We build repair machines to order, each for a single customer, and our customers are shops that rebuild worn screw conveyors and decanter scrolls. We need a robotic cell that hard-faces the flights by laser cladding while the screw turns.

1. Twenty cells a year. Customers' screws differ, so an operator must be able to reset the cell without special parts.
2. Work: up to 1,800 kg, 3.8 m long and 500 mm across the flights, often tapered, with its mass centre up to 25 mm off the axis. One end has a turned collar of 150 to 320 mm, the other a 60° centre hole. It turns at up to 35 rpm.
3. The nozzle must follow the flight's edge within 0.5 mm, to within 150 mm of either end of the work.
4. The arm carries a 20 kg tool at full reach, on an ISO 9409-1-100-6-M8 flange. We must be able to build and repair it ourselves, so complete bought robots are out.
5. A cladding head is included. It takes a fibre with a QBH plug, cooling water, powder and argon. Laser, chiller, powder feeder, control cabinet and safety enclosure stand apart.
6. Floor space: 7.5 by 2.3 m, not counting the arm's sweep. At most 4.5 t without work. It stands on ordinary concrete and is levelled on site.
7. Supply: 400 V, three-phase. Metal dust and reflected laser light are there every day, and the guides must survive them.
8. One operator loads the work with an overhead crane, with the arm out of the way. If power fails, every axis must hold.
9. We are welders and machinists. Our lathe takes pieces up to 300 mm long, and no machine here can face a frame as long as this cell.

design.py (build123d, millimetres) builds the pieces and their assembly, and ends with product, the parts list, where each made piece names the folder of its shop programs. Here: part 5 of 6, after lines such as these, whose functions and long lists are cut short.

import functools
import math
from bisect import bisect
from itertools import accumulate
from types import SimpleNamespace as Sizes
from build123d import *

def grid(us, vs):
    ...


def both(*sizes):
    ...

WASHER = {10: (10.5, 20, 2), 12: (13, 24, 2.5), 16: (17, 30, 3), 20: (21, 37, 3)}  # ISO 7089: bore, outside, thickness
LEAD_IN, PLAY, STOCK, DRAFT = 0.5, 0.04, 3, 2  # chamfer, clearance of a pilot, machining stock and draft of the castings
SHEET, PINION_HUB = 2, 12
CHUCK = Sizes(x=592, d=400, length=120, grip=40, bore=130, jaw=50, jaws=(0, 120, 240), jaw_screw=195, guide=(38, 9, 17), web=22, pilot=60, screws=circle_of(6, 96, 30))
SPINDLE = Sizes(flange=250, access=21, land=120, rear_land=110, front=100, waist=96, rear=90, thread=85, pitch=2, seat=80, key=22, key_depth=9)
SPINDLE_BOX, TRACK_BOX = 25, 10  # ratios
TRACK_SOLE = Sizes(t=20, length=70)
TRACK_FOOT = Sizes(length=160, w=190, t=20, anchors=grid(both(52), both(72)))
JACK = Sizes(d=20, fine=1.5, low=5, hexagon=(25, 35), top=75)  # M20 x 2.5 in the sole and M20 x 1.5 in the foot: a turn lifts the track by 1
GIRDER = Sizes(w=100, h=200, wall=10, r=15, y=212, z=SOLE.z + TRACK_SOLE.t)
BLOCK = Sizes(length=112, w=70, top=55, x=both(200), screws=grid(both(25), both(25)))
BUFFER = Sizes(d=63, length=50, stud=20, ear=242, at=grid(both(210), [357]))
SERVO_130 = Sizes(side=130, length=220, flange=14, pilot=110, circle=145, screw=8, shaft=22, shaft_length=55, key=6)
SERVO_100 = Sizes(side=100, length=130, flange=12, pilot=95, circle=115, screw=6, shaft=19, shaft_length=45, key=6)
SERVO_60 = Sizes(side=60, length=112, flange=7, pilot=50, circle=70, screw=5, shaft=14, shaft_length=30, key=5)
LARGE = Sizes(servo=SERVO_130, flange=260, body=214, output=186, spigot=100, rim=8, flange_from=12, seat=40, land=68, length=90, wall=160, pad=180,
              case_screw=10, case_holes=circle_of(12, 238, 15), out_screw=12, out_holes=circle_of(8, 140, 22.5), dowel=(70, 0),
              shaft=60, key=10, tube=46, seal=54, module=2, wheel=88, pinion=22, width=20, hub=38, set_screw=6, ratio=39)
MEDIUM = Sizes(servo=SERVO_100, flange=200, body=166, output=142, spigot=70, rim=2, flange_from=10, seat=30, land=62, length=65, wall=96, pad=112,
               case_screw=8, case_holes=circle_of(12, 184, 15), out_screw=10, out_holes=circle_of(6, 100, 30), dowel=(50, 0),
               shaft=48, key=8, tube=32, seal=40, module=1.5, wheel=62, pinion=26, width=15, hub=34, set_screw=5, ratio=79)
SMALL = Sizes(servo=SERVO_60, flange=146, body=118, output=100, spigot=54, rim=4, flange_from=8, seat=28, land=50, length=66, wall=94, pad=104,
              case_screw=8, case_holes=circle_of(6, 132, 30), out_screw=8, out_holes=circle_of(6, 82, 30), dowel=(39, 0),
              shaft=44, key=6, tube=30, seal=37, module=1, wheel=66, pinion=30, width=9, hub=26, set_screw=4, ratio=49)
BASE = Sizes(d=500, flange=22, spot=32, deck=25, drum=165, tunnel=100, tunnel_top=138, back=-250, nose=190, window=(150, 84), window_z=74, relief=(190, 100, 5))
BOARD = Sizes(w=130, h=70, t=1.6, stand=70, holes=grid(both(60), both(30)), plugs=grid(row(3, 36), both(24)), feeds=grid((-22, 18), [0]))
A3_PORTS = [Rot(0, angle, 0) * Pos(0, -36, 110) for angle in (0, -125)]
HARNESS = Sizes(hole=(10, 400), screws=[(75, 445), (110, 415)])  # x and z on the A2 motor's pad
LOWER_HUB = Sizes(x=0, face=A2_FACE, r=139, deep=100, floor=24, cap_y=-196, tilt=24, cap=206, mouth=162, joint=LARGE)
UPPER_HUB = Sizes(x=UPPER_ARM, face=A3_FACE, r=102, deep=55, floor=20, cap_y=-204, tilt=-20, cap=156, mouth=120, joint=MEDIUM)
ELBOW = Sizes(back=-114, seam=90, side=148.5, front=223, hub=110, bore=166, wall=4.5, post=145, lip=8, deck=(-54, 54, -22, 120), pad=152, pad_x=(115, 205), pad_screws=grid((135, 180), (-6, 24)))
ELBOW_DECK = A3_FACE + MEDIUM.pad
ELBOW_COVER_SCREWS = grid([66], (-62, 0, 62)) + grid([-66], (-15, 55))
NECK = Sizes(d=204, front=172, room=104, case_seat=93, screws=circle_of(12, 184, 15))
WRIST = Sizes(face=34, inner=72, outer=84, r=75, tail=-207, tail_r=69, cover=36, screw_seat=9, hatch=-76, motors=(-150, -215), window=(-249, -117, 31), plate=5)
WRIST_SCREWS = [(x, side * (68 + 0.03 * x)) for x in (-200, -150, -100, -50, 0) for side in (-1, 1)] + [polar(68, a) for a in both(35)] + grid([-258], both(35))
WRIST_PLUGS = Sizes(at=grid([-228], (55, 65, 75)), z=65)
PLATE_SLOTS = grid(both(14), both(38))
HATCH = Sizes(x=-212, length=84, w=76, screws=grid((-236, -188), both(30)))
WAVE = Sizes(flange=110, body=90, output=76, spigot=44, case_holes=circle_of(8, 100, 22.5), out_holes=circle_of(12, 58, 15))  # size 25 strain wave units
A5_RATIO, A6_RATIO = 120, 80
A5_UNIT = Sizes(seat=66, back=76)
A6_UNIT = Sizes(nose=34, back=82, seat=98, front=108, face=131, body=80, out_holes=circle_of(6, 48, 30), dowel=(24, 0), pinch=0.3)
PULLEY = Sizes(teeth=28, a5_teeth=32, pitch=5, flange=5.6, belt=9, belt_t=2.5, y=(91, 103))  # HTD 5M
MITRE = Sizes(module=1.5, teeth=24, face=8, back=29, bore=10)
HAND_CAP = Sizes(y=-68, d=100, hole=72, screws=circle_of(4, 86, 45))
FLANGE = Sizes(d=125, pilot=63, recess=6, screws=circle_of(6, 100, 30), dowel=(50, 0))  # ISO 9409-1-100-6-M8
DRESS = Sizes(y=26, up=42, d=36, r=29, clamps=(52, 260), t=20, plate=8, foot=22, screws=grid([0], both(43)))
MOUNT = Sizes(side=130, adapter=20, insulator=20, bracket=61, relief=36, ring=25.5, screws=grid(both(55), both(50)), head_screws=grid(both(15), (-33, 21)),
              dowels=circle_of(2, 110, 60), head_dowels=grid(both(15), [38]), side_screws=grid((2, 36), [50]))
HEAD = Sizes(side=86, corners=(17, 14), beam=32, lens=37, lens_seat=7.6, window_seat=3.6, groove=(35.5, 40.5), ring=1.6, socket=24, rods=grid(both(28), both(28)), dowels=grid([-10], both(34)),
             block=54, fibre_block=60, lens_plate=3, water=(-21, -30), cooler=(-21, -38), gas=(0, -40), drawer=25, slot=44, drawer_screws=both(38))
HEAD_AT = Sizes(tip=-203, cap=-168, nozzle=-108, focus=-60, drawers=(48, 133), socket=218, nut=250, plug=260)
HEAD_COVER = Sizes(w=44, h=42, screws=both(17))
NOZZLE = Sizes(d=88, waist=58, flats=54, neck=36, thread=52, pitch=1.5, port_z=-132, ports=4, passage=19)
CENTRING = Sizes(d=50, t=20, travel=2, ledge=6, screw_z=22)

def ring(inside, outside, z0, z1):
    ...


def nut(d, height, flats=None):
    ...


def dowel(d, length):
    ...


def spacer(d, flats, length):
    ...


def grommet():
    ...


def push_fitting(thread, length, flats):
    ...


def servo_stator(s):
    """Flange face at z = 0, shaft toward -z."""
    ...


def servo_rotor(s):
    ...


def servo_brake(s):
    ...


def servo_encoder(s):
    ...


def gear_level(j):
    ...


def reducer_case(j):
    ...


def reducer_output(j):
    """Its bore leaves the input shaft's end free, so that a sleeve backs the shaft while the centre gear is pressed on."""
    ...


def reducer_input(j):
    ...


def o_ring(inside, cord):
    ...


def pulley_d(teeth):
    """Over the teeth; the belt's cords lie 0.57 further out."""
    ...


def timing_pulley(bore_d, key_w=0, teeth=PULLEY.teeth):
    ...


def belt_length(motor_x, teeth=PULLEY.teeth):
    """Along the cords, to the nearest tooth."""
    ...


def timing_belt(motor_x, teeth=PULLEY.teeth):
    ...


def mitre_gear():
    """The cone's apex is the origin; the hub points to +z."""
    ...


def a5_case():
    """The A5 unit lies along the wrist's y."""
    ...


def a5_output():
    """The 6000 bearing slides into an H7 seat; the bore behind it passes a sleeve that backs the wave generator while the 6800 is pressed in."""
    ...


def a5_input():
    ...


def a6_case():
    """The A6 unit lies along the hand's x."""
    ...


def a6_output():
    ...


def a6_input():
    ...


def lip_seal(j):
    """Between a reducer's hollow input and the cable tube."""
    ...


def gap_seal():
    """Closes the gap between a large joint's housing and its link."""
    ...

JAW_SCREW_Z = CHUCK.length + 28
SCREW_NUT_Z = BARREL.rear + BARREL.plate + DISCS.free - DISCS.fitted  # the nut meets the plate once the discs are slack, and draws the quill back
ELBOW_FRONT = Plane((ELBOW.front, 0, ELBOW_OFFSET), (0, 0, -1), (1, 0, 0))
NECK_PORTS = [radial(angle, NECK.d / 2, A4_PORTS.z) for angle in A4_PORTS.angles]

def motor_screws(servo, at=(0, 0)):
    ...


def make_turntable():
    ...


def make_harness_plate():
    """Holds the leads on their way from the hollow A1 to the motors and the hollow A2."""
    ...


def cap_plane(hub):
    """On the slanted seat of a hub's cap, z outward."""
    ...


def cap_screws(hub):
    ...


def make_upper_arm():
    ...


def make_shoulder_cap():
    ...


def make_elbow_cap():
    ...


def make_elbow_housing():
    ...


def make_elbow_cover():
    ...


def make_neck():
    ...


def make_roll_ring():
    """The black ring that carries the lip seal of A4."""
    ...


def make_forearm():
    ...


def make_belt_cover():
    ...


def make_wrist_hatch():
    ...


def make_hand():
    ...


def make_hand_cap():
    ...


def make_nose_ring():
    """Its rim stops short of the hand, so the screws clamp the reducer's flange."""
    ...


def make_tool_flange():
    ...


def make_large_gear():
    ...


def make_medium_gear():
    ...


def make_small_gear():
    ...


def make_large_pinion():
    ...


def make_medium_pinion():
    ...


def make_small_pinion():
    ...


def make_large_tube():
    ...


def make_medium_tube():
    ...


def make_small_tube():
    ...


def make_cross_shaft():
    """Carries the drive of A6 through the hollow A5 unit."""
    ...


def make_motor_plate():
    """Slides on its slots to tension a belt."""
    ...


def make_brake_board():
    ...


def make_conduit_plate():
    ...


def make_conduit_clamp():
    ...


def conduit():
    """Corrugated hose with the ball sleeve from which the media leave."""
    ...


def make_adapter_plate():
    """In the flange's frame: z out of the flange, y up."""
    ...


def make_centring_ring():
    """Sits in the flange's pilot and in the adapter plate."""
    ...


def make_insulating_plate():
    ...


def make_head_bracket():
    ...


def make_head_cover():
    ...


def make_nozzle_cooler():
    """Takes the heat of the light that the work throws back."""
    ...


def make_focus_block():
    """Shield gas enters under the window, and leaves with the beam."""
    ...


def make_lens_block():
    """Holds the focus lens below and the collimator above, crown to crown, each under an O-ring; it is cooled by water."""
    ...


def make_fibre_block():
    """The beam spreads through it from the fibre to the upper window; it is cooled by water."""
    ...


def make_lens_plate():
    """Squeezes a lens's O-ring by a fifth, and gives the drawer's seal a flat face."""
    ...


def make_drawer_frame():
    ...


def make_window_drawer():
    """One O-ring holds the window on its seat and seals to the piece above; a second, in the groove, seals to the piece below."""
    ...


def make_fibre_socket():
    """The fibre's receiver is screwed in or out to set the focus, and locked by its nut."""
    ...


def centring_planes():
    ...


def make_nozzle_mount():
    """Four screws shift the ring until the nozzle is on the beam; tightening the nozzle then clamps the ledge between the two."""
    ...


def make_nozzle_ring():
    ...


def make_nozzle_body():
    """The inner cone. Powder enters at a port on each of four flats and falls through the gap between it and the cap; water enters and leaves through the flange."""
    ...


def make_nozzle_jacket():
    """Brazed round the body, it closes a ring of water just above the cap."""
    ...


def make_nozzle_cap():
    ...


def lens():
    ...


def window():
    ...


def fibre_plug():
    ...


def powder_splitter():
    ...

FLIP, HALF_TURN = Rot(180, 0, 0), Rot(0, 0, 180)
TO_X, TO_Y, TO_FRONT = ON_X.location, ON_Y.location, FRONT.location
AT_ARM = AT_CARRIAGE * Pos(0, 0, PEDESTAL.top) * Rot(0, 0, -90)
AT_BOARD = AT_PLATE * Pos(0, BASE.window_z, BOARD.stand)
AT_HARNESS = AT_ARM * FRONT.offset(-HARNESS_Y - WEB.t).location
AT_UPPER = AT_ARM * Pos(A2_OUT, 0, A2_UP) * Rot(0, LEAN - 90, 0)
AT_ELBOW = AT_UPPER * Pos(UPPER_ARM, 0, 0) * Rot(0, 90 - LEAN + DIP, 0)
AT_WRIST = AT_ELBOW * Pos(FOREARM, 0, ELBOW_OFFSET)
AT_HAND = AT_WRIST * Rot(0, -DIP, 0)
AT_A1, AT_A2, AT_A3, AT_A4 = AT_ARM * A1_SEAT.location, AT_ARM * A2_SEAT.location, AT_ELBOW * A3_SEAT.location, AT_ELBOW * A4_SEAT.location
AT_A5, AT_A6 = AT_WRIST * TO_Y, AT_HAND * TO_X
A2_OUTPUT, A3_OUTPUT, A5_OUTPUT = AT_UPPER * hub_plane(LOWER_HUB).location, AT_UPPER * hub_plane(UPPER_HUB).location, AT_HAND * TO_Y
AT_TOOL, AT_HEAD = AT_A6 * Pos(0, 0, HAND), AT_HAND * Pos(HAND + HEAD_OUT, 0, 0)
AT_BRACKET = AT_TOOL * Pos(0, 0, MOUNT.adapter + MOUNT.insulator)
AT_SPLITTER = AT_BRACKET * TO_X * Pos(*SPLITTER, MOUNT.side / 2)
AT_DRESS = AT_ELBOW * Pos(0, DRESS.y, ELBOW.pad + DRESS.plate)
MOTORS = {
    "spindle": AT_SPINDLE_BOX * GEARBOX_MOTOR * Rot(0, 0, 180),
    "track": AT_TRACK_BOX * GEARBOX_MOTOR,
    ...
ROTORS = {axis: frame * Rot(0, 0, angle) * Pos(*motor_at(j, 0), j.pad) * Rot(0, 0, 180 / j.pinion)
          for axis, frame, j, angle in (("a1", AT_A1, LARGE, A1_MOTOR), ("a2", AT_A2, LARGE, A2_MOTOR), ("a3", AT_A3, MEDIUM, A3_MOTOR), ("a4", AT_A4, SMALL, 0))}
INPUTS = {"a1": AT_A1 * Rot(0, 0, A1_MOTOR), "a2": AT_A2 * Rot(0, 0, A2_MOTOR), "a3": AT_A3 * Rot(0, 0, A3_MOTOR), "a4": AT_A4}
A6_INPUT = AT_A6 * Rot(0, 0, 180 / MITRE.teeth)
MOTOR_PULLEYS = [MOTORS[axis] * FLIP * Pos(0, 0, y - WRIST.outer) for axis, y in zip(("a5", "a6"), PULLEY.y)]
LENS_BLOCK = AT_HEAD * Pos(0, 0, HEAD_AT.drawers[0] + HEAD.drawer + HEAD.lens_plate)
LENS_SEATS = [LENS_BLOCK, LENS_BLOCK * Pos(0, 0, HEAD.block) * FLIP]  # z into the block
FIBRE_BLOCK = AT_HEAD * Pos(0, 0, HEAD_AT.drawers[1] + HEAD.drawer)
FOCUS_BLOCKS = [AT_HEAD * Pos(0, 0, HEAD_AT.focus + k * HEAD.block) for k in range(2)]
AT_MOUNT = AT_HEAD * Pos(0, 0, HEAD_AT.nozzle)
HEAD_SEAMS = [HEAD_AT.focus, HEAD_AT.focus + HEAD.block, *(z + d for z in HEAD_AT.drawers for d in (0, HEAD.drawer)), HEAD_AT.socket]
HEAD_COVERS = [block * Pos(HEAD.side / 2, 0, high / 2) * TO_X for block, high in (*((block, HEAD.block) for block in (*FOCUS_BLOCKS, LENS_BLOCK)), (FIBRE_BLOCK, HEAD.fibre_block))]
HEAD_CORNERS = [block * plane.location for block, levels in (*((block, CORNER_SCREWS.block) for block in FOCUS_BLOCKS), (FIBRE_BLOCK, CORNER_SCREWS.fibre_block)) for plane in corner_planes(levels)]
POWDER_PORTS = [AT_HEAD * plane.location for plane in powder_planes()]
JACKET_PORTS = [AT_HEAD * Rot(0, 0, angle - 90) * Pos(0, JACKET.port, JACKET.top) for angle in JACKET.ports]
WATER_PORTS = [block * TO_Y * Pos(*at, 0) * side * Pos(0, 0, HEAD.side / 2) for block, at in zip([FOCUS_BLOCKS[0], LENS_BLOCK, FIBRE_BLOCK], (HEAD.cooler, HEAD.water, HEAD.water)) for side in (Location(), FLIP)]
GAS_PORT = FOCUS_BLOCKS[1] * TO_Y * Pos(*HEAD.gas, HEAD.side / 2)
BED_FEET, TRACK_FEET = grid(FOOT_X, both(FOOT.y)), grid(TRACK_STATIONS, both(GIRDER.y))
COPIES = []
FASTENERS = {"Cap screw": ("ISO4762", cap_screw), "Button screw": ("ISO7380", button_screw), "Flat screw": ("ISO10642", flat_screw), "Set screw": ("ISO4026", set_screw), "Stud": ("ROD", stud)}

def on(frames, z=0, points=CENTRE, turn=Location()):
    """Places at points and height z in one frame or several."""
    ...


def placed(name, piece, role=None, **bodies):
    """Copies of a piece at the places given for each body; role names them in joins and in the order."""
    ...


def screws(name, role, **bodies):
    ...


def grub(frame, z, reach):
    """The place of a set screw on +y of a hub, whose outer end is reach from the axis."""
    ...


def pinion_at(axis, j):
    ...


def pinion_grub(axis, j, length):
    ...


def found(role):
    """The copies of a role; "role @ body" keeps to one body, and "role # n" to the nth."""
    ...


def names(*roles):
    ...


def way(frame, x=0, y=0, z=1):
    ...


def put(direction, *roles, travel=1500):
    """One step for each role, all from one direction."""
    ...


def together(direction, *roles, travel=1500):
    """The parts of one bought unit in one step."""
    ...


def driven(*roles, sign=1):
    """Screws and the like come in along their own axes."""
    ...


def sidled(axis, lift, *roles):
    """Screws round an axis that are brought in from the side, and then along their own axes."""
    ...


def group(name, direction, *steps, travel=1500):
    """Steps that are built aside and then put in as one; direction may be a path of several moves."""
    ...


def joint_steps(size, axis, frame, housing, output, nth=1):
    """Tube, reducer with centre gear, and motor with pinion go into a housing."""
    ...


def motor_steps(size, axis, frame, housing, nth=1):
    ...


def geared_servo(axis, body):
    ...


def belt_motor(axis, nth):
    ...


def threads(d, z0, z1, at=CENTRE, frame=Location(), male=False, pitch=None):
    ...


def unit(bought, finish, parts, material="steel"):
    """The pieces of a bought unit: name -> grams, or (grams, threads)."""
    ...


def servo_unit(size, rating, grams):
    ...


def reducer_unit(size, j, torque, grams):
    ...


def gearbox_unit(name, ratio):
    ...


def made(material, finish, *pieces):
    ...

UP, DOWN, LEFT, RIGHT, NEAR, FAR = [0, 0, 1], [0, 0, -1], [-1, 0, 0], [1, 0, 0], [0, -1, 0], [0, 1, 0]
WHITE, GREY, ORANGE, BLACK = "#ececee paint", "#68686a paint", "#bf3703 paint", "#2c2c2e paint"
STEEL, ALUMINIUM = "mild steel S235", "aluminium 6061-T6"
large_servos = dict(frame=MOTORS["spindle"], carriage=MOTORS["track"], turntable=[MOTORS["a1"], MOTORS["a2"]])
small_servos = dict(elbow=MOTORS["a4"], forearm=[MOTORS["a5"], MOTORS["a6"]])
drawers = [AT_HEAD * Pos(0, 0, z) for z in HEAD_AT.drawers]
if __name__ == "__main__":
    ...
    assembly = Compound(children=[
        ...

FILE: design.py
        *placed("Brake board", make_brake_board(), carriage=AT_BOARD),  # Brake board
        *screws("Cap screw M3x8", "board screws", carriage=on(AT_BOARD, BOARD.t, BOARD.holes)),  # Cap screw M3x8
        *placed("Turntable", make_turntable(), turntable=AT_ARM),  # Turntable
        *placed("Harness plate", make_harness_plate(), turntable=AT_HARNESS),  # Harness plate
        *placed("Grommet", grommet(), "harness grommet", turntable=on(AT_HARNESS, 0, [HARNESS.hole])),  # Grommet
        *screws("Cap screw M6x20", "harness screws", turntable=on(AT_HARNESS, 0, HARNESS.screws, FLIP)),  # Cap screw M6x20
        *placed("Large reducer case", reducer_case(LARGE), turntable=[AT_A1, AT_A2]),  # Large reducer case
        *placed("Large reducer output", reducer_output(LARGE), carriage=AT_A1, upper_arm=A2_OUTPUT),  # Large reducer output
        *placed("Large reducer input", reducer_input(LARGE), a1_input=INPUTS["a1"], a2_input=INPUTS["a2"]),  # Large reducer input
        *placed("Large O-ring", o_ring(LARGE.body - 4, 2), turntable=on([AT_A1, AT_A2], LARGE.seat + 7.35)),  # Large O-ring
        *placed("Large gear", make_large_gear(), a1_input=on(INPUTS["a1"], gear_level(LARGE)), a2_input=on(INPUTS["a2"], gear_level(LARGE))),  # Large gear
        *placed("Large lip seal", lip_seal(LARGE), a1_input=AT_A1, a2_input=AT_A2),  # Large lip seal
        *placed("Large tube", make_large_tube(), turntable=[AT_A1, AT_A2]),  # Large tube
        *placed("Large pinion", make_large_pinion(), a1_rotor=pinion_at("a1", LARGE), a2_rotor=pinion_at("a2", LARGE)),  # Large pinion
        *screws("Set screw M6x8", "set screws", a1_rotor=pinion_grub("a1", LARGE, 8), a2_rotor=pinion_grub("a2", LARGE, 8)),  # Set screw M6x8
        *placed("Gap seal", gap_seal(), turntable=[AT_A1, AT_A2]),  # Gap seal
        *screws("Cap screw M10x45", "a1 case screws", turntable=on(AT_A1, LARGE.flange_from, LARGE.case_holes, FLIP)),  # Cap screw M10x45
        *screws("Cap screw M10x45", "a2 case screws", turntable=on(AT_A2, LARGE.flange_from, LARGE.case_holes, FLIP)),  # Cap screw M10x45
        *screws("Cap screw M12x45", "a1 output screws", carriage=on(AT_A1, -BASE.deck, LARGE.out_holes, FLIP)),  # Cap screw M12x45
        *screws("Cap screw M12x45", "a2 output screws", upper_arm=on(A2_OUTPUT, -LOWER_HUB.floor, LARGE.out_holes, FLIP)),  # Cap screw M12x45
        *placed("Dowel 8x20", dowel(8, 20), carriage=on(AT_A1, -10, [LARGE.dowel]), upper_arm=on(A2_OUTPUT, -10, [LARGE.dowel]) + on(A3_OUTPUT, -10, [MEDIUM.dowel])),  # Dowel 8x20
        *placed("Dowel 8x20", dowel(8, 20), forearm=on(AT_A4, -10, [SMALL.dowel]), flange=on(AT_TOOL, -10, [FLANGE.dowel])),  # Dowel 8x20
        *placed("Servo 130 stator", servo_stator(SERVO_130), **large_servos),  # Servo 130 stator
        *placed("Servo 130 brake", servo_brake(SERVO_130), **large_servos),  # Servo 130 brake
        *placed("Servo 130 encoder", servo_encoder(SERVO_130), **large_servos),  # Servo 130 encoder
        *placed("Servo 130 rotor", servo_rotor(SERVO_130), spindle_rotor=MOTORS["spindle"], track_rotor=MOTORS["track"], a1_rotor=ROTORS["a1"], a2_rotor=ROTORS["a2"]),  # Servo 130 rotor
        *screws("Cap screw M8x25", "spindle motor screws", frame=on(MOTORS["spindle"], SERVO_130.flange, motor_screws(SERVO_130))),  # Cap screw M8x25
        *screws("Cap screw M8x25", "track motor screws", carriage=on(MOTORS["track"], SERVO_130.flange, motor_screws(SERVO_130))),  # Cap screw M8x25
        *screws("Cap screw M8x25", "a1 motor screws", turntable=on(MOTORS["a1"], SERVO_130.flange, motor_screws(SERVO_130))),  # Cap screw M8x25
        *screws("Cap screw M8x25", "a2 motor screws", turntable=on(MOTORS["a2"], SERVO_130.flange, motor_screws(SERVO_130))),  # Cap screw M8x25
        *placed("Upper arm", make_upper_arm(), upper_arm=AT_UPPER),  # Upper arm
        *placed("Shoulder cap", make_shoulder_cap(), upper_arm=AT_UPPER * cap_plane(LOWER_HUB).location),  # Shoulder cap
        *placed("Elbow cap", make_elbow_cap(), upper_arm=AT_UPPER * cap_plane(UPPER_HUB).location),  # Elbow cap
        *screws("Button screw M5x10", "hub cap screws", upper_arm=[at for hub in (LOWER_HUB, UPPER_HUB) for at in on(AT_UPPER * cap_plane(hub).location, 3, cap_screws(hub))]),  # Button screw M5x10

        *placed("Elbow housing", make_elbow_housing(), elbow=AT_ELBOW),  # Elbow housing
        *screws("Set screw M8x8", "a3 plugs", elbow=[AT_ELBOW * place for place in A3_PORTS]),  # Set screw M8x8
        *placed("Medium reducer case", reducer_case(MEDIUM), elbow=AT_A3),  # Medium reducer case
        *placed("Medium reducer output", reducer_output(MEDIUM), upper_arm=A3_OUTPUT),  # Medium reducer output
        *placed("Medium reducer input", reducer_input(MEDIUM), a3_input=INPUTS["a3"]),  # Medium reducer input
        *placed("Medium O-ring", o_ring(MEDIUM.body - 4, 2), elbow=on(AT_A3, MEDIUM.seat + 7.35)),  # Medium O-ring
        *placed("Medium gear", make_medium_gear(), a3_input=on(INPUTS["a3"], gear_level(MEDIUM))),  # Medium gear
        *placed("Medium lip seal", lip_seal(MEDIUM), a3_input=AT_A3),  # Medium lip seal
        *placed("Medium tube", make_medium_tube(), elbow=AT_A3),  # Medium tube
        *placed("Medium pinion", make_medium_pinion(), a3_rotor=pinion_at("a3", MEDIUM)),  # Medium pinion
        *screws("Set screw M5x8", "set screws", a3_rotor=pinion_grub("a3", MEDIUM, 8)),  # Set screw M5x8
        *screws("Cap screw M8x35", "a3 case screws", elbow=on(AT_A3, MEDIUM.flange_from, MEDIUM.case_holes, FLIP)),  # Cap screw M8x35
        *screws("Cap screw M10x35", "a3 output screws", upper_arm=on(A3_OUTPUT, -UPPER_HUB.floor, MEDIUM.out_holes, FLIP)),  # Cap screw M10x35
        *placed("Servo 100 stator", servo_stator(SERVO_100), elbow=MOTORS["a3"]),  # Servo 100 stator
        *placed("Servo 100 brake", servo_brake(SERVO_100), elbow=MOTORS["a3"]),  # Servo 100 brake
        *placed("Servo 100 encoder", servo_encoder(SERVO_100), elbow=MOTORS["a3"]),  # Servo 100 encoder
        *placed("Servo 100 rotor", servo_rotor(SERVO_100), a3_rotor=ROTORS["a3"]),  # Servo 100 rotor
        *screws("Cap screw M6x20", "a3 motor screws", elbow=on(MOTORS["a3"], SERVO_100.flange, motor_screws(SERVO_100))),  # Cap screw M6x20
        *placed("Elbow cover", make_elbow_cover(), elbow=AT_ELBOW),  # Elbow cover
        *placed("Cover post", spacer(5, 10, ELBOW.post), elbow=on(AT_ELBOW * TO_Y, ELBOW_DECK + STOCK, ELBOW_COVER_SCREWS)),  # Cover post
        *screws("Button screw M5x12", "elbow cover screws", elbow=on(AT_ELBOW * TO_Y, ELBOW.side, ELBOW_COVER_SCREWS)),  # Button screw M5x12
        *placed("Neck", make_neck(), elbow=AT_A4),  # Neck

        *screws("Set screw M8x8", "a4 plugs", elbow=[AT_A4 * plane.location for plane in NECK_PORTS]),  # Set screw M8x8
        *screws("Cap screw M6x25", "neck screws", elbow=on(AT_ELBOW * ELBOW_FRONT.location, 14, NECK.screws)),  # Cap screw M6x25
        *placed("Roll ring", make_roll_ring(), elbow=AT_A4),  # Roll ring
        *placed("Roll seal", ring(134.1, 142, -8, -1), elbow=AT_A4),  # Roll seal
        *placed("Small reducer case", reducer_case(SMALL), elbow=AT_A4),  # Small reducer case
        *placed("Small reducer output", reducer_output(SMALL), forearm=AT_A4),  # Small reducer output
        *placed("Small reducer input", reducer_input(SMALL), a4_input=AT_A4),  # Small reducer input
        *placed("Small O-ring", o_ring(SMALL.body - 4, 2), elbow=on(AT_A4, SMALL.seat + 7.35)),  # Small O-ring
        *placed("Small gear", make_small_gear(), a4_input=on(AT_A4, gear_level(SMALL))),  # Small gear
        *placed("Small lip seal", lip_seal(SMALL), a4_input=AT_A4),  # Small lip seal
        *placed("Small tube", make_small_tube(), elbow=AT_A4),  # Small tube
        *placed("Small pinion", make_small_pinion(), a4_rotor=pinion_at("a4", SMALL)),  # Small pinion
        *screws("Set screw M4x6", "set screws", a4_rotor=pinion_grub("a4", SMALL, 6)),  # Set screw M4x6
        *screws("Cap screw M8x80", "a4 case screws", elbow=on(AT_A4, NECK.case_seat, SMALL.case_holes)),  # Cap screw M8x80
        *screws("Cap screw M8x70", "a4 output screws", forearm=on(AT_A4, SMALL.length - 11, SMALL.out_holes)),  # Cap screw M8x70
        *placed("Servo 60 stator", servo_stator(SERVO_60), **small_servos),  # Servo 60 stator
        *placed("Servo 60 brake", servo_brake(SERVO_60), **small_servos),  # Servo 60 brake
        *placed("Servo 60 encoder", servo_encoder(SERVO_60), **small_servos),  # Servo 60 encoder
        *placed("Servo 60 rotor", servo_rotor(SERVO_60), a4_rotor=ROTORS["a4"], a5_rotor=MOTORS["a5"], a6_rotor=MOTORS["a6"]),  # Servo 60 rotor
        *screws("Cap screw M5x16", "a4 motor screws", elbow=on(MOTORS["a4"], SERVO_60.flange, motor_screws(SERVO_60))),  # Cap screw M5x16
        *screws("Cap screw M5x12", "a5 motor screws", forearm=on(MOTORS["a5"], SERVO_60.flange, motor_screws(SERVO_60))),  # Cap screw M5x12
        *screws("Cap screw M5x12", "a6 motor screws", forearm=on(MOTORS["a6"], SERVO_60.flange, motor_screws(SERVO_60))),  # Cap screw M5x12
        *placed("Conduit plate", make_conduit_plate(), elbow=on(AT_ELBOW, ELBOW.pad)),  # Conduit plate
        *screws("Cap screw M6x16", "conduit plate screws", elbow=on(AT_ELBOW, ELBOW.pad + DRESS.plate, ELBOW.pad_screws)),  # Cap screw M6x16
        *placed("Conduit clamp", make_conduit_clamp(), elbow=on(AT_DRESS, 0, grid(DRESS.clamps, [0]))),  # Conduit clamp
        *screws("Cap screw M6x30", "conduit clamp screws", elbow=on(on(AT_DRESS, DRESS.foot, grid(DRESS.clamps, [0])), 0, DRESS.screws)),  # Cap screw M6x30
        *placed("Conduit", conduit(), elbow=on(AT_DRESS, DRESS.up)),  # Conduit

        *placed("Forearm", make_forearm(), forearm=AT_WRIST),  # Forearm
        *screws("Set screw M6x6", "wrist plugs", forearm=on(AT_WRIST, WRIST_PLUGS.z, WRIST_PLUGS.at)),  # Set screw M6x6
        *placed("A5 circular spline", a5_case(), forearm=AT_A5),  # A5 circular spline
        *placed("A5 flexspline", a5_output(), hand=A5_OUTPUT),  # A5 flexspline
        *placed("A5 wave generator", a5_input(), a5_input=AT_A5),  # A5 wave generator
        *screws("Cap screw M5x20", "a5 case screws", forearm=on(AT_A5, A5_UNIT.back, WAVE.case_holes)),  # Cap screw M5x20
        *screws("Cap screw M5x20", "a5 output screws", hand=on(A5_OUTPUT, WRIST.face - 10, WAVE.out_holes, FLIP)),  # Cap screw M5x20
        *placed("Motor plate", make_motor_plate(), forearm=on(AT_A5, WRIST.outer, grid(WRIST.motors, [0]))),  # Motor plate
        *screws("Cap screw M5x12", "motor plate screws", forearm=on(on(AT_A5, WRIST.outer + WRIST.plate, grid(WRIST.motors, [0])), 0, PLATE_SLOTS)),  # Cap screw M5x12
        *placed("Motor pulley", timing_pulley(SERVO_60.shaft, SERVO_60.key), a5_rotor=MOTOR_PULLEYS[0], a6_rotor=MOTOR_PULLEYS[1]),  # Motor pulley
        *placed("A5 pulley", timing_pulley(25, teeth=PULLEY.a5_teeth), a5_input=on(AT_A5, PULLEY.y[0])),  # A5 pulley
        *placed("A6 pulley", timing_pulley(MITRE.bore), cross_shaft=on(A5_OUTPUT, PULLEY.y[1])),  # A6 pulley
        *screws("Set screw M4x6", "set screws", a5_rotor=grub(MOTOR_PULLEYS[0], 5.5, 13), a6_rotor=grub(MOTOR_PULLEYS[1], 5.5, 13)),  # Set screw M4x6
        *screws("Set screw M4x6", "pulley screws", a5_input=grub(AT_A5, PULLEY.y[0] + 5.5, 18), cross_shaft=grub(A5_OUTPUT, PULLEY.y[1] + 5.5, 10.5)),  # Set screw M4x6
        *placed("A5 belt", timing_belt(WRIST.motors[0], PULLEY.a5_teeth), forearm=on(AT_A5, PULLEY.y[0])),  # A5 belt
        *placed("A6 belt", timing_belt(WRIST.motors[1]), forearm=on(AT_A5, PULLEY.y[1])),  # A6 belt
        *placed("Cross shaft", make_cross_shaft(), cross_shaft=A5_OUTPUT),  # Cross shaft
        *placed("Bearing 6000 inner", ring(10, 15.1, 0, 8), cross_shaft=on(AT_A5, WRIST.face - 3)),  # Bearing 6000 inner
        *placed("Bearing 6000 outer", ring(15.2, 26, 0, 8), hand=on(AT_A5, WRIST.face - 3)),  # Bearing 6000 outer
        *placed("Bearing 6800 inner", ring(10, 12.9, 0, 5), cross_shaft=on(AT_A5, PULLEY.y[1] - 6)),  # Bearing 6800 inner
        *placed("Bearing 6800 outer", ring(13, 19, 0, 5), a5_input=on(AT_A5, PULLEY.y[1] - 6)),  # Bearing 6800 outer
        *placed("Shim ring", ring(10, 12, 0, 1), cross_shaft=[AT_A5 * Pos(0, 0, z) for z in (MITRE.back + 1, MITRE.back, PULLEY.y[1] - 1)]),  # Shim ring
        *placed("Mitre gear", mitre_gear(), cross_shaft=A5_OUTPUT, a6_input=A6_INPUT),  # Mitre gear
        *screws("Set screw M4x6", "mitre screws", cross_shaft=grub(A5_OUTPUT, MITRE.back - 4, 10.5), a6_input=grub(A6_INPUT, MITRE.back - 4, 10.5)),  # Set screw M4x6
        *placed("Belt cover", make_belt_cover(), forearm=on(AT_A5, WRIST.outer)),  # Belt cover
        *screws("Cap screw M4x16", "belt cover screws", forearm=on(AT_A5, WRIST.outer + WRIST.screw_seat, WRIST_SCREWS)),  # Cap screw M4x16
        *placed("Wrist hatch", make_wrist_hatch(), forearm=on(AT_A5, WRIST.hatch, turn=FLIP)),  # Wrist hatch
        *screws("Button screw M4x10", "hatch screws", forearm=on(AT_A5, WRIST.hatch - 3, HATCH.screws, FLIP)),  # Button screw M4x10
        *placed("Hand", make_hand(), hand=AT_HAND),  # Hand
        *placed("Hand cap", make_hand_cap(), hand=on(A5_OUTPUT, HAND_CAP.y, turn=FLIP)),  # Hand cap
        *screws("Button screw M4x10", "hatch screws", hand=on(A5_OUTPUT, HAND_CAP.y - 3, HAND_CAP.screws, FLIP)),  # Button screw M4x10
        *placed("A6 circular spline", a6_case(), hand=AT_A6),  # A6 circular spline
        *placed("A6 flexspline", a6_output(), flange=AT_A6),  # A6 flexspline
        *placed("A6 wave generator", a6_input(), a6_input=A6_INPUT),  # A6 wave generator
        *placed("Nose ring", make_nose_ring(), hand=AT_A6),  # Nose ring
        *screws("Cap screw M5x30", "a6 case screws", hand=on(AT_A6, A6_UNIT.front + 10, WAVE.case_holes)),  # Cap screw M5x30
        *placed("Tool flange", make_tool_flange(), flange=AT_A6),  # Tool flange
        *placed("Dowel 6x16", dowel(6, 16), "a6 dowel", flange=on(AT_A6, A6_UNIT.face - 8, [A6_UNIT.dowel])),  # Dowel 6x16
        *screws("Cap screw M5x16", "a6 output screws", flange=on(AT_A6, A6_UNIT.face + 7, A6_UNIT.out_holes)),  # Cap screw M5x16

        *placed("Centring ring", make_centring_ring(), flange=on(AT_TOOL, -FLANGE.recess)),  # Centring ring
        *placed("Adapter plate", make_adapter_plate(), flange=AT_TOOL),  # Adapter plate
        *screws("Cap screw M8x25", "adapter screws", flange=on(AT_TOOL, MOUNT.adapter - 10, FLANGE.screws)),  # Cap screw M8x25
        *placed("Insulating plate", make_insulating_plate(), flange=on(AT_TOOL, MOUNT.adapter)),  # Insulating plate
        *placed("Dowel 8x40", dowel(8, 40), "bracket dowels", flange=on(AT_TOOL, MOUNT.adapter - 10, MOUNT.dowels)),  # Dowel 8x40
        *placed("Head bracket", make_head_bracket(), flange=AT_BRACKET),  # Head bracket
        *screws("Cap screw M6x50", "bracket screws", flange=on(AT_BRACKET, 15, MOUNT.screws)),  # Cap screw M6x50
        *screws("Cap screw M6x25", "head screws", flange=on(AT_BRACKET, MOUNT.bracket - 15, MOUNT.head_screws, FLIP)),  # Cap screw M6x25
        *placed("Dowel 6x16", dowel(6, 16), "head dowels", flange=on(AT_BRACKET, MOUNT.bracket - 8, MOUNT.head_dowels)),  # Dowel 6x16
        *screws("Cap screw M5x8", "bracket side screws", flange=on(AT_BRACKET * TO_X, MOUNT.side / 2, MOUNT.side_screws)),  # Cap screw M5x8
        *placed("Powder splitter", powder_splitter(), flange=AT_SPLITTER),  # Powder splitter
        *placed("Nozzle mount", make_nozzle_mount(), flange=AT_MOUNT),  # Nozzle mount
        *placed("Nozzle ring", make_nozzle_ring(), flange=on(AT_MOUNT, CENTRING.ledge)),  # Nozzle ring
        *screws("Set screw M6x25", "centring screws", flange=[AT_MOUNT * plane.location for plane in centring_planes()]),  # Set screw M6x25
        *placed("Nozzle body", make_nozzle_body(), flange=AT_HEAD),  # Nozzle body
        *placed("Nozzle jacket", make_nozzle_jacket(), flange=AT_HEAD),  # Nozzle jacket
        *placed("Nozzle cap", make_nozzle_cap(), flange=AT_HEAD),  # Nozzle cap
        *placed("Push fitting", push_fitting(6, 6, 12), flange=[*WATER_PORTS, GAS_PORT]),  # Push fitting
        *placed("Push fitting", push_fitting(6, 6, 12), "jacket fittings", flange=JACKET_PORTS),  # Push fitting
        *placed("Powder fitting", push_fitting(5, 4, 8), flange=POWDER_PORTS),  # Powder fitting
        *placed("Dowel 4x16", dowel(4, 16), flange=[at for z in HEAD_SEAMS for at in on(AT_HEAD, z - 8, HEAD.dowels)]),  # Dowel 4x16
        *placed("Nozzle cooler", make_nozzle_cooler(), flange=FOCUS_BLOCKS[0]),  # Nozzle cooler
        *placed("Focus block", make_focus_block(), flange=FOCUS_BLOCKS[1]),  # Focus block
        *screws("Cap screw M5x8", "accessory screws", flange=on(on(FOCUS_BLOCKS, turn=TO_Y), HEAD.side / 2, grid(both(12), [-HEAD.block / 2]))),  # Cap screw M5x8
        *placed("Drawer frame", make_drawer_frame(), flange=drawers),  # Drawer frame
        *placed("Window drawer", make_window_drawer(), flange=drawers),  # Window drawer
        *placed("Window", window(), flange=on(drawers, HEAD.drawer - HEAD.window_seat)),  # Window
        *placed("Lens O-ring", o_ring(33, 2), "window rings", flange=on(drawers, HEAD.drawer - HEAD.ring / 2)),  # Lens O-ring
        *placed("Drawer O-ring", o_ring(36, 2), flange=on(drawers, HEAD.ring / 2)),  # Drawer O-ring
        *screws("Cap screw M4x20", "drawer screws", flange=on(on(drawers, turn=TO_X), HEAD.side / 2 + 14, grid(HEAD.drawer_screws, [HEAD.drawer / 2]))),  # Cap screw M4x20
        *placed("Lens block", make_lens_block(), flange=LENS_BLOCK),  # Lens block
        *placed("Focus lens", lens(), flange=on(LENS_SEATS[0], HEAD.ring)),  # Focus lens
        *placed("Collimating lens", lens(), flange=on(LENS_SEATS[1], HEAD.ring)),  # Collimating lens
        *placed("Lens O-ring", o_ring(33, 2), flange=on(LENS_SEATS, HEAD.ring / 2)),  # Lens O-ring
        *placed("Lens plate", make_lens_plate(), flange=on(LENS_SEATS, -HEAD.lens_plate)),  # Lens plate
        *placed("Fibre block", make_fibre_block(), flange=FIBRE_BLOCK),  # Fibre block
        *placed("Head cover", make_head_cover(), flange=HEAD_COVERS),  # Head cover
        *screws("Button screw M3x6", "head cover screws", flange=on(HEAD_COVERS, SHEET, grid(HEAD_COVER.screws, [0]))),  # Button screw M3x6
        *screws("Button screw M5x6", "corner screws", flange=HEAD_CORNERS),  # Button screw M5x6
        *placed("Fibre socket", make_fibre_socket(), flange=on(AT_HEAD, HEAD_AT.socket)),  # Fibre socket
        *screws("Stud M5x305", "tie rods", flange=on(AT_HEAD, HEAD_AT.focus + 295, HEAD.rods)),  # Stud M5x305
        *placed("Nut M5", nut(5, 4.7), "tie rod nuts", flange=on(AT_HEAD, HEAD_AT.socket + 8, HEAD.rods)),  # Nut M5
        *placed("Fibre plug", fibre_plug(), flange=on(AT_HEAD, HEAD_AT.plug)),  # Fibre plug
        *placed("Focus nut", nut(HEAD.socket, 5, 32), flange=on(AT_HEAD, HEAD_AT.nut)),  # Focus nut
    ])

    pieces = {
        **made(STEEL, GREY, "Bed beam", "Bed spacer", "Bed rib", "Deck strip", "Skin rail", "End frame", "Headstock pad", "Side bezel", "Lower bezel", "Top bezel", "Bottom bezel",
               "Track sole", "Girder", "Track rib", "End rib", "Rail seat", "Spine", "Ridge tube", "Track end", "Cover sheet"),
        **made(STEEL, WHITE, "End sole", "Middle sole", "Headstock base", "Headstock side", "Bearing wall", "Panel bracket", "Drive ledge", "Drive plate", "Tail slide", "Outer guide",
               "Centre guide", "Tail base", "Tail gusset", "Front web", "Rear web", "Tail chain arm", "Quill barrel", "Barrel front", "Barrel rear", "Motor flange", "Quill sleeve", "Baffle", "Tray arm",
               "Front shelf", "Drive shelf", "Front cheek", "Rear cheek", "Carriage plate", "Wiper plate", "Chain arm", "Pedestal flange", "Pedestal tube", "Pedestal rib", "Socket plate", "A1 stop"),
        **made("steel DC01", GREY, "Bed skin", "End hood", "End panel", "Skirt"),
        **made("steel DC01", WHITE, "Headstock hood", "Front panel", "Rear panel", "Button panel", "Chain tray"),
        **made(STEEL, "zinc steel", "Foot", "Track foot", "Motor plate", "Gear keeper", "Steady ring", "Gearbox plate", "Mesh lug", "Pinion keeper"),
        **made("steel C45", "zinc steel", "Jack screw"),
        **made(STEEL, ORANGE, "Shoulder cap", "Elbow cap", "Wrist hatch", "Hand cap"),
        **made("steel C45", "steel", "Way", "Seal ring"),
        **made("steel C45", "blackened steel", "Way clamp", "Spindle housing", "Tool flange", "Nozzle ring"),
        **made("alloy steel 42CrMo4", "steel", "Spindle", "Quill", "Live centre", "Cross shaft", "Spindle gear", "Spindle pinion", "Track pinion",
               *(f"{size} {part}" for size in ("Large", "Medium", "Small") for part in ("gear", "pinion", "tube"))),
        **made("ductile iron", WHITE, "Base"),
        **made("ductile iron", ORANGE, "Turntable", "Upper arm"),
        **made("aluminium A356", ORANGE, "Elbow housing", "Elbow cover", "Forearm", "Belt cover", "Hand"),
        **made(ALUMINIUM, ORANGE, "Neck", "Nose ring"),
        **made(ALUMINIUM, BLACK, "Roll ring", "Harness plate", "Head cover"),
        **made(ALUMINIUM, WHITE, "Conduit plate", "Conduit clamp"),
        **made(ALUMINIUM, "aluminium", "Centring ring", "Adapter plate", "Head bracket", "Nozzle mount", "Nozzle cooler", "Focus block", "Drawer frame", "Window drawer", "Lens block", "Lens plate",
               "Fibre block", "Fibre socket"),
        **made("aluminium 6063-T6", "aluminium", "Cover edge", "Tail tray"),
        **made("rubber NBR", "black rubber", "Wiper lip"),
        **made("phenolic laminate", "#cdbd98 plastic", "Insulating plate"),
        **made("copper", "chrome", "Nozzle body", "Nozzle jacket"),
        **made("copper", "blackened steel", "Nozzle cap"),  # the finish is black oxide on copper
        **made("FR4", "green plastic", "Brake board"),
        **{c.piece: {"bought": f"{FASTENERS[kind][0]} M{size}", "finish": "zinc steel" if kind == "Button screw" else "blackened steel"}
           for c in COPIES for kind, _, size in [c.piece.partition(" M")] if kind in FASTENERS},
        **{f"Thin nut M{d}": {"bought": f"ISO4035 M{d}"} for d in (16, 20, 24)},
        "Nut M16": {"bought": "ISO4032 M16", "finish": "blackened steel"},
        "Nut M5": {"bought": "ISO4032 M5"},
        **{f"Washer M{d}": {"bought": f"ISO7089 M{d}", "finish": "blackened steel"} for d in WASHER},
        **{c.piece: {"bought": c.piece.replace("Dowel", "ISO2338")} for c in COPIES if c.piece.startswith("Dowel")},
        "Lens O-ring": {"bought": "ORING 33x2"},
        "Drawer O-ring": {"bought": "ORING 36x2"},
        **{f"Bearing {number} {part}": {"bought": f"BEARING {number}"} for number in (6000, 6800) for part in ("inner", "outer")},
        **{f"{size} O-ring": {"bought": f"ORING {j.body - 4}x2"} for size, j in (("Large", LARGE), ("Medium", MEDIUM), ("Small", SMALL))},
        **servo_unit(130, "3 kW, 14.3 N m", 14000),
        **servo_unit(100, "1.5 kW, 4.8 N m", 5500),
        **servo_unit(60, "0.4 kW, 1.27 N m", 1600),
        **reducer_unit("Large", LARGE, 1500, 24000),
        **reducer_unit("Medium", MEDIUM, 710, 12000),
        **reducer_unit("Small", SMALL, 110, 4800),
        **gearbox_unit("Spindle", SPINDLE_BOX),
        **gearbox_unit("Track", TRACK_BOX),
        **unit(f"hollow strain wave reducer, size 25, {A5_RATIO}:1, with crossed roller bearing and seals", "steel", {
            "A5 circular spline": 700, "A5 flexspline": (600, threads(5, WRIST.face, WRIST.face + 12, WAVE.out_holes)), "A5 wave generator": 300}),
        **unit(f"strain wave reducer, size 25, {A6_RATIO}:1, with input shaft, crossed roller bearing and seals", "steel", {
            "A6 circular spline": 900, "A6 flexspline": (700, threads(5, A6_UNIT.face, A6_UNIT.face - 12, A6_UNIT.out_holes)), "A6 wave generator": 300}),
        **unit("mitre gear, module 1.5, 24 teeth, bore 10", "steel", {"Mitre gear": (65, threads(4, 5, 12, [(0, 4 - MITRE.back)], TO_Y))}),
        **{name: {"bought": f"HTD 5M timing pulley, {teeth} teeth, bore {d}", "finish": "aluminium", "material": "aluminium", "threads": threads(4, d / 2, pulley_d(teeth) / 2, [(0, -5.5)], TO_Y)}
           for name, d, teeth in (("Motor pulley", SERVO_60.shaft, PULLEY.teeth), ("A5 pulley", 25, PULLEY.a5_teeth), ("A6 pulley", MITRE.bore, PULLEY.teeth))},
        **unit(f"timing belt HTD {belt_length(WRIST.motors[0], PULLEY.a5_teeth)}-5M-9", "black rubber", {"A5 belt": 16}, "rubber"),
        **unit(f"timing belt HTD {belt_length(WRIST.motors[1])}-5M-9", "black rubber", {"A6 belt": 21}, "rubber"),
        **{name: {"bought": f"NBR lip seal {size}", "finish": "black rubber", "material": "rubber NBR"} for name, size in (
            ("Spindle seal", "120 x 150 x 12"), ("Rear seal", "110 x 140 x 12"), ("Centre seal", "40 x 55 x 7"), ("Large lip seal", "46 x 54 x 5"), ("Medium lip seal", "32 x 40 x 5"),
            ("Small lip seal", "30 x 37 x 5"), ("Roll seal", "134 x 142 x 7"), ("Gap seal", "256 x 282 x 12, axial"))},
        **unit("tapered roller bearing 32020 X", "steel", {"Front cone": 1300, "Front cup": 600}),
        **unit("tapered roller bearing 32018 X", "steel", {"Rear cone": 1200, "Rear cup": 550}),
        **unit("tapered roller bearing 32006 X", "steel", {"Centre cone": 115, "Centre cup": 55}),
        **unit("cylindrical roller bearing NUP 204", "steel", {"Centre roller inner": 35, "Centre roller outer": 75}),
        **unit("thrust ball bearing 51104", "steel", {"Thrust bearing": 38}),
        **unit("stack of seven DIN 2093 discs in series, 60 x 20.5 x 3", "blackened steel", {"Disc spring stack": 410}),
        **unit("self-locking slotted shaft nut M85 x 2", "steel", {"Locknut": (450, threads(SPINDLE.thread, 0, 16, pitch=SPINDLE.pitch))}),
        **unit("shim ring 10 x 12 x 1", "steel", {"Shim ring": 0.3}),
        **unit("parallel key DIN 6885 A 22 x 14", "steel", {"Spindle key": 95}),
        **unit("parallel key DIN 6885 A 5 x 5", "steel", {"Lead screw key": 3}),
        **unit("three-jaw scroll chuck, 400 mm, with rack-toothed jaws", "steel", {
            "Chuck": 78000, "Chuck scroll": 14000, "Chuck jaw": (4400, threads(16, JAW_SCREW_Z, JAW_SCREW_Z - 50, [(CHUCK.jaw_screw, 0)]))}),
        **unit("trapezoidal lead screw Tr20 x 4 with flanged bronze nut", "steel", {"Lead screw": (750, threads(16, SCREW_NUT_Z, SCREW_NUT_Z + 8.5, male=True)), "Lead nut": 380}),
        **unit("DC gear motor 24 V 120 W, 45 rpm, 16 N m, hollow shaft, with end switches and current cut-out", BLACK, {"Quill motor": 3400, "Quill motor shaft": 400}),
        **unit("profile rail guide, size 35", "steel", {"Guide rail": 32800, "Guide block": (1450, threads(8, BLOCK.top, BLOCK.top - 12, BLOCK.screws))}),
        **unit("hardened and ground rack, module 2, 24 x 24, matched set of five", "steel", {"Rack": 20500}),
        **unit("rubber buffer 63 x 50 with M10 stud, 200 J", "black rubber", {"Buffer": (260, threads(10, 0, -BUFFER.stud, male=True))}, "rubber"),
        **unit("push-in cable grommet 50", "black rubber", {"Grommet": 12}, "rubber"),
        **unit("slit cable grommet 36 x 28, for a lead of 10", "black rubber", {"Slit grommet": 30}, "rubber"),
        **unit("oval edge grommet 110 x 36", "black rubber", {"Edge grommet": 18}, "rubber"),
        **unit("crimped earth ring terminal M5, 4 mm2", "zinc steel", {"Earth lug": 2}, "copper"),
        "Anchor": {"bought": "bonded floor anchor M12", "finish": "zinc steel", "material": "steel"},
        **unit("drag chain 150 x 55, ready harnessed", "black plastic", {"Track chain": 14000}, "PA6"),
        **unit("drag chain 50 x 35, ready harnessed", "black plastic", {"Tail chain": 2400}, "PA6"),
        **{name: {"bought": f"{kind}, 22 mm, 24 V 3 A", "finish": f"{colour} plastic", "material": "PC", "grams": 45, "threads": threads(22, 0, -14, male=True, pitch=1)}
           for name, kind, colour in (("Green button", "green push button", "green"), ("Red button", "red stop button", "red"), ("Selector", "spring-return selector switch", "black"))},
        **unit("mounting nut M22 x 1", "black plastic", {"Button nut": (3, threads(22, 0, 6, pitch=1))}, "PA6"),
        **unit("keyed round hybrid socket with plug, 630 V 30 A", BLACK, {"Round socket": (160, threads(20, 0, -10, male=True, pitch=1.5))}, "zinc"),
        **unit("heavy duty connector, size 16 B, 32 crimp contacts and earth, 500 V 16 A, with plug", "aluminium", {"Motor socket": 520}, "aluminium"),
        **unit("heavy duty connector, size 6 B, 24 crimp contacts and earth, 250 V 10 A, with plug", "aluminium", {"Signal socket": 320}, "aluminium"),
        **unit("inductive proximity switch M8 x 1, 24 V, normally closed", "chrome", {"Thrust switch": (20, threads(8, 0, -31.5, male=True, pitch=1))}, "brass"),
        **unit("grease nipple DIN 71412 A, M6", "zinc steel", {"Grease nipple": (3, threads(6, 0, -5.5, male=True))}),
        **unit("felt sealing ring 250 x 283 x 7", "grey felt", {"Felt ring": 35}, "felt"),
        **unit("steel-filled epoxy casting resin for machine guides", "dark grey plastic", {"Rail bed": 2100}, "resin"),
        **unit("hexagon spacer M3 x 70", "brass", {"Board spacer": (15, threads(3, 0, -5, male=True) + threads(3, BOARD.stand, BOARD.stand - 7.5))}, "brass"),
        **unit("hexagon spacer M5 x 145", "zinc steel", {"Cover post": (95, threads(5, 0, -9, male=True) + threads(5, ELBOW.post, ELBOW.post - 12.5))}),
        **unit("corrugated conduit 36 with ball sleeve", "black plastic", {"Conduit": 220}, "TPU"),
        **unit("push-in fitting M6 for a hose of 5, with sealing ring", "brass", {"Push fitting": (8, threads(6, 0, -6, male=True))}, "brass"),
        **unit("push-in fitting M5 for a tube of 3, with sealing ring", "brass", {"Powder fitting": (4, threads(5, 0, -4, male=True))}, "brass"),
        **unit("powder splitter, one to four", "aluminium", {"Powder splitter": (130, threads(8, 0, -12, male=True))}, "aluminium"),
        **unit("QBH fibre receiver with plug", "chrome", {"Fibre plug": (260, threads(HEAD.socket, 0, -24, male=True, pitch=NOZZLE.pitch))}),
        **unit("lock nut M24 x 1.5", "chrome", {"Focus nut": (18, threads(HEAD.socket, 0, 5, pitch=NOZZLE.pitch))}, "brass"),
        **unit("fused silica lens 37, f 300", "clear", {"Focus lens": 16}, "glass"),
        **unit("fused silica lens 37, f 125", "clear", {"Collimating lens": 16}, "glass"),
        **unit("fused silica window 37 x 2", "clear", {"Window": 5}, "glass"),
        **{name: {"bought": "the customer's screw auger", "finish": "stainless steel", "material": "stainless steel 304", "prop": True} for name in ("Auger core", "Auger flight")},
    }
    pieces["Lead nut"].update(material="phosphor bronze", finish="phosphor bronze")
    pieces["Jack screw"]["threads"] = threads(JACK.d, JACK.low, JACK.hexagon[0] - 2.5, male=True, pitch=JACK.fine) + threads(JACK.d, JACK.top, JACK.hexagon[1] + 4, male=True)
    pieces["Track foot"]["threads"] = threads(JACK.d, TRACK_FOOT.t, 0, pitch=JACK.fine)
    pieces["Track sole"]["threads"] = threads(JACK.d, 0, TRACK_SOLE.t, grid([0], both(GIRDER.y)))
    pieces["Nozzle ring"]["threads"] = threads(NOZZLE.neck, 0, CENTRING.t, pitch=NOZZLE.pitch)
    pieces["Nozzle cap"]["threads"] = threads(NOZZLE.thread, HEAD_AT.cap - 3, HEAD_AT.cap - 12.5, pitch=NOZZLE.pitch)
    pieces["Nozzle body"]["threads"] = [*threads(NOZZLE.neck, HEAD_AT.nozzle + 20, HEAD_AT.nozzle, male=True, pitch=NOZZLE.pitch),
                                        *threads(NOZZLE.thread, HEAD_AT.cap - 12, HEAD_AT.cap - 2.5, male=True, pitch=NOZZLE.pitch)]

    stack = ["Nozzle mount", "Nozzle cooler", "Focus block", "Drawer frame # 1", "Lens block", "Drawer frame # 2", "Fibre block"]
    stack_dowels = [f"Dowel 4x16 # {2 * k + 1} {2 * k + 2}" for k in range(len(stack))]
    # Welds are MAG, laid before painting: fillets, and butt seams dressed flush where plates end level. Their edge bevels are not drawn
    welds = [("Bed beam", "End sole", "Middle sole", "Bed spacer", "Bed rib", "Deck strip", "Headstock pad"), ("Skin rail", "Bed rib", "End frame"),
             ("End hood", "Side bezel", "Lower bezel", "Top bezel"), ("Bottom bezel", "Lower bezel"), ("Headstock hood", "Rear panel"),
             ("Headstock side", "Headstock base", "Bearing wall", "Panel bracket", "Drive ledge"), ("Tail slide", "Outer guide", "Centre guide"),
             ("Tail gusset", "Tail base", "Front web", "Rear web", "Quill barrel"), ("Rear web", "Tail chain arm"), ("Quill barrel", "Barrel front", "Barrel rear"), ("Quill sleeve", "Barrel front"),
             ("Motor flange", "Barrel rear"), ("Girder", "Track sole", "End rib", "Rail seat", "Tray arm"), ("Track rib", "Track sole", "Girder"), ("Spine", "Track rib", "End rib", "Ridge tube"),
             ("Baffle", "Track rib", "End rib"), ("Chain tray", "Tray arm"), ("Front shelf", "Front cheek"), ("Drive shelf", "Rear cheek"), ("Pedestal flange", "Pedestal tube", "Pedestal rib"), ("Pedestal tube", "Pedestal rib")]
    # Dowels, seals and small bearings are drawn at their nominal sizes; what presses is the m6 pin, the seal's oversize rim and the j5 shaft
    # Every screw and nut on a part that moves has thread locker, and grease plugs, motor flanges and cast covers have sealant; no join names either
    presses = [("Spindle", "Front cone", "Spindle gear"), ("Spindle housing", "Front cup", "Rear cup", "Spindle seal", "Rear seal"), ("Quill", "Centre cup", "Centre seal"),
               ("Live centre", "Centre cone", "Centre roller inner"), ("Headstock pad", "Dowel 12x50"), ("Turntable", "Large tube", "Gap seal"), ("Elbow housing", "Medium tube"),
               ("Neck", "Small tube", "Roll ring"), ("Roll ring", "Roll seal"), ("Conduit", "Conduit clamp"), ("Rear web", "Grommet"), ("Drive shelf", "Edge grommet"),
               *((link, "Dowel 8x20") for link in ("Base", "Upper arm", "Forearm", "Tool flange")),
               ("Spine", "rack dowels"), ("Tail slide", "set-over pins"), ("Carriage plate", "pedestal dowels"), ("Pedestal flange", "base dowels"), ("Tool flange", "a6 dowel"),
               ("Adapter plate", "bracket dowels"), ("Focus block", "head dowels"), *zip(stack, stack_dowels),
               ("Panel bracket", "Felt ring"), ("Harness plate", "harness grommet"),
               *((f"{size} reducer input", f"{size} gear", f"{size} lip seal") for size in ("Large", "Medium", "Small")),
               ("Cross shaft", "Bearing 6000 inner", "Bearing 6800 inner"), ("A5 wave generator", "Bearing 6800 outer")]

    side, off_side, ahead, behind, outward = way(AT_A5), way(AT_A5, z=-1), way(AT_A4, z=-1), way(AT_A4), way(AT_A6)
    bed_steps = [
        put(UP, "Bed beam # 1"), put(FAR, "Bed spacer", "Bed beam # 2"), put(DOWN, "End sole", "Middle sole"), put(UP, "Bed rib", "Deck strip", "Headstock pad", "Skin rail", "End frame"),
        put(DOWN, "bed studs", "Thin nut M24", "Foot")]

    headstock_steps = [
        put(UP, "Headstock base", "Headstock side", "Bearing wall", "Drive ledge", "Panel bracket"),
        # The cartridge is built on the bench. The front bearing and its seal go into the open housing; a sleeve from behind backs the cone while the spindle is pressed through it.
        group("cartridge", RIGHT, put(UP, "Spindle housing"), together(RIGHT, "Front cone", "Front cup"), put(RIGHT, "Spindle seal", "Spindle"),
              together(LEFT, "Rear cone", "Rear cup"), put(LEFT, "Rear seal", "Seal ring", "Locknut")),
        put(RIGHT, "housing screws", "Felt ring", "Front panel"), driven("front panel screws"), put(LEFT, "Steady ring"), driven("steady washers", "steady screws", "Grease nipple"),
        together(RIGHT, "Chuck", "Chuck scroll", "Chuck jaw"), put(RIGHT, "chuck screws", "jaw screws"),
        [{"put": names("Spindle key"), "path": [[0, 20, 0], [0, 0, 400]]}], put(LEFT, "Spindle gear"),
        group("spindle drive", [[-52, 0, 0], [0, 0, 900]], geared_servo("spindle", "frame"), put(RIGHT, "Drive plate"), driven("spindle gearbox screws"), put(RIGHT, "Spindle pinion"), driven("set screws @ spindle_pinion")),
        driven("drive plate screws"), put(LEFT, "Gear keeper"), driven("keeper screws")]
    tailstock_steps = [
        put(UP, "Tail base", "Tail gusset", "Front web", "Rear web"), put(FAR, "Tail chain arm"),
        group("barrel", UP, put(UP, "Quill barrel"), put(RIGHT, "Barrel rear", "Motor flange"), put(LEFT, "Barrel front", "Quill sleeve")),
        group("quill", LEFT, put(UP, "Quill"),
              group("live centre", LEFT, put(RIGHT, "Live centre", "Centre seal"), together(RIGHT, "Centre cone", "Centre cup"), together(RIGHT, "Centre roller inner", "Centre roller outer")),
              together(RIGHT, "Lead nut", "Lead screw"), driven("lead nut screws"), put(RIGHT, "Thrust bearing", "Disc spring stack")),
        driven("quill key", "Thrust switch"), put(RIGHT, "Thin nut M16"), put(FAR, "Lead screw key"), together(RIGHT, "Quill motor", "Quill motor shaft"), driven("quill motor screws"), put(FAR, "Grommet"),
        group("button panel", NEAR, put(NEAR, "Button panel", "Green button", "Red button", "Selector"), put(FAR, "Button nut")), driven("button panel screws")]
    track_steps = [
        put(UP, "Girder # 1"), put(NEAR, "Track rib", "End rib", "Girder # 2"), put(DOWN, "Track sole", "Tray arm"), put(UP, "Rail seat", "Spine", "Ridge tube", "Baffle", "Chain tray"),
        *(group(f"track foot {n}", DOWN, put(UP, f"Track foot # {n}", f"Jack screw # {n}", f"Thin nut M20 # {n}")) for n in range(1, len(TRACK_FEET) + 1))]
    # The arm's dowels and centre gears are pressed on the bench, so that no reducer's bearings carry the force.
    wrist_steps = [
        put(UP, "Forearm"), together(side, "A5 circular spline", "A5 flexspline", "A5 wave generator"), driven("a5 case screws"), together(side, "Bearing 6800 inner", "Bearing 6800 outer"),
        group("cross shaft", off_side, put(off_side, "Cross shaft"), together(off_side, "Bearing 6000 inner", "Bearing 6000 outer"),
              put(off_side, "Shim ring # 1", "Shim ring # 2", "Mitre gear @ cross_shaft"), driven("mitre screws @ cross_shaft")),
        put(side, "A5 pulley", "Shim ring # 3", "A6 pulley"), driven("pulley screws"), put(off_side, "Hand"), driven("a5 output screws"),
        group("a6 reducer", outward, together(UP, "A6 circular spline", "A6 flexspline", "A6 wave generator"), put(way(AT_A6, z=-1), "Mitre gear @ a6_input"), driven("mitre screws @ a6_input")),
        put(outward, "Nose ring"), driven("a6 case screws"), group("tool flange", outward, put(outward, "Tool flange", "a6 dowel", "Dowel 8x20 @ flange")),
        driven("a6 output screws"), belt_motor("a5", 1), belt_motor("a6", 2),
        # The belts are endless. They are looped over the pulleys, then tensioned by the motor plates
        [{"put": names(belt), "in_place": "wound"} for belt in ("A5 belt", "A6 belt")], driven("motor plate screws"), put(side, "Belt cover"), driven("belt cover screws"),
        put(off_side, "Hand cap"), driven("hatch screws @ hand", "wrist plugs"), put(behind, "Dowel 8x20 @ forearm"), group("roll ring", behind, put(behind, "Roll ring", "Roll seal")),
        group("a4 reducer", behind, together(behind, "Small reducer case", "Small reducer output", "Small reducer input"), put(behind, "Small O-ring", "Small gear", "Small lip seal")),
        driven("a4 output screws"), put(behind, "Neck", "Small tube"), driven("a4 case screws", "a4 plugs"), motor_steps("Small", "a4", AT_A4, "elbow")]
    arm_steps = [
        put(UP, "Turntable"), joint_steps("Large", "a1", AT_A1, "turntable", "carriage"), joint_steps("Large", "a2", AT_A2, "turntable", "upper_arm", 2), driven("Gap seal", sign=-1),
        group("base", DOWN, put(UP, "Base", "Dowel 8x20 @ carriage")), driven("a1 output screws", "plugs", "A1 stop", "a1 stop screws"), put(RIGHT, "Harness plate", "harness grommet"), driven("harness screws"),
        group("upper arm", LEFT, put(RIGHT, "Upper arm", "Dowel 8x20 @ upper_arm")), driven("a2 output screws"),
        group("elbow", RIGHT, put(UP, "Elbow housing"), put(RIGHT, "Cover post"), joint_steps("Medium", "a3", AT_A3, "elbow", "upper_arm")), driven("a3 output screws", "a3 plugs"),
        group("wrist", ahead, *wrist_steps, travel=300), sidled(AT_A4, 80, "neck screws"),
        # The finished leads are drawn in from the base, motor plug first, while socket plate, caps, elbow cover and hatch are still off.
        group("socket plate", FAR, put(UP, "Socket plate"),
              driven("Motor socket", "Signal socket @ carriage", "socket screws @ carriage", "Earth lug @ carriage", "earth screws @ carriage", "Board spacer", "Brake board", "board screws")),
        driven("socket plate screws", "Shoulder cap", "Elbow cap", "hub cap screws", "Wrist hatch", "hatch screws @ forearm"), put(way(AT_ELBOW, -0.02, 1, 0), "Elbow cover"), put(RIGHT, "elbow cover screws"),
        driven("Conduit plate", "conduit plate screws", "Conduit clamp", "conduit clamp screws"), put(ahead, "Conduit", travel=300)]
    head_steps = [
        group("nozzle", UP, put(UP, "Nozzle body"), put(DOWN, "Nozzle jacket")), driven("jacket fittings", "Powder fitting"), put(DOWN, "Nozzle cap"),
        put(UP, "Nozzle mount", "Nozzle ring", "tie rods", stack_dowels[0], "Nozzle cooler", stack_dowels[1], "Focus block", stack_dowels[2], "Drawer frame # 1", stack_dowels[3], "Lens plate # 1"),
        group("lenses", UP, put(UP, "Lens block", stack_dowels[4], "Collimating lens", "Lens O-ring # 2"), put(DOWN, "Focus lens", "Lens O-ring # 1")),
        put(UP, "Lens plate # 2", "Drawer frame # 2", stack_dowels[5], "Fibre block", stack_dowels[6], "Fibre socket", "tie rod nuts"),
        group("receiver", UP, put(UP, "Fibre plug"), put(DOWN, "Focus nut")),
        *(group(f"drawer {n}", outward, put(UP, f"Window drawer # {n}", f"Window # {n}", f"window rings # {n}"), put(DOWN, f"Drawer O-ring # {n}")) for n in (1, 2)),
        driven("centring screws", "drawer screws", "Head cover", "head cover screws", "corner screws", "accessory screws", "Push fitting"),
        put(FAR, "head dowels", "Head bracket", "head screws"), driven("Powder splitter", "bracket side screws")]
    order = [
        group("bed", UP, *bed_steps), put(UP, "Way"), driven("way screws"), put(FAR, "Bed skin # 1 2 3 4 5 6"), put(NEAR, "Bed skin # 7 8 9 10 11 12"),
        *(group(f"bed end {n}", end, put(end, f"End hood # {n}", f"Side bezel # {n} {n + 2}", f"Lower bezel # {n} {n + 2}", f"Top bezel # {n}", f"Bottom bezel # {n}")) for n, end in ((1, RIGHT), (2, LEFT))),
        driven("skin screws", "End panel", "end panel screws"),
        [{"put": [c.name], "path": [[0, math.copysign(14, c.place.position.Y), 0], [0, 0, 200]]} for c in found("Way clamp")], put(UP, "Tail tray"), driven("tray screws"),
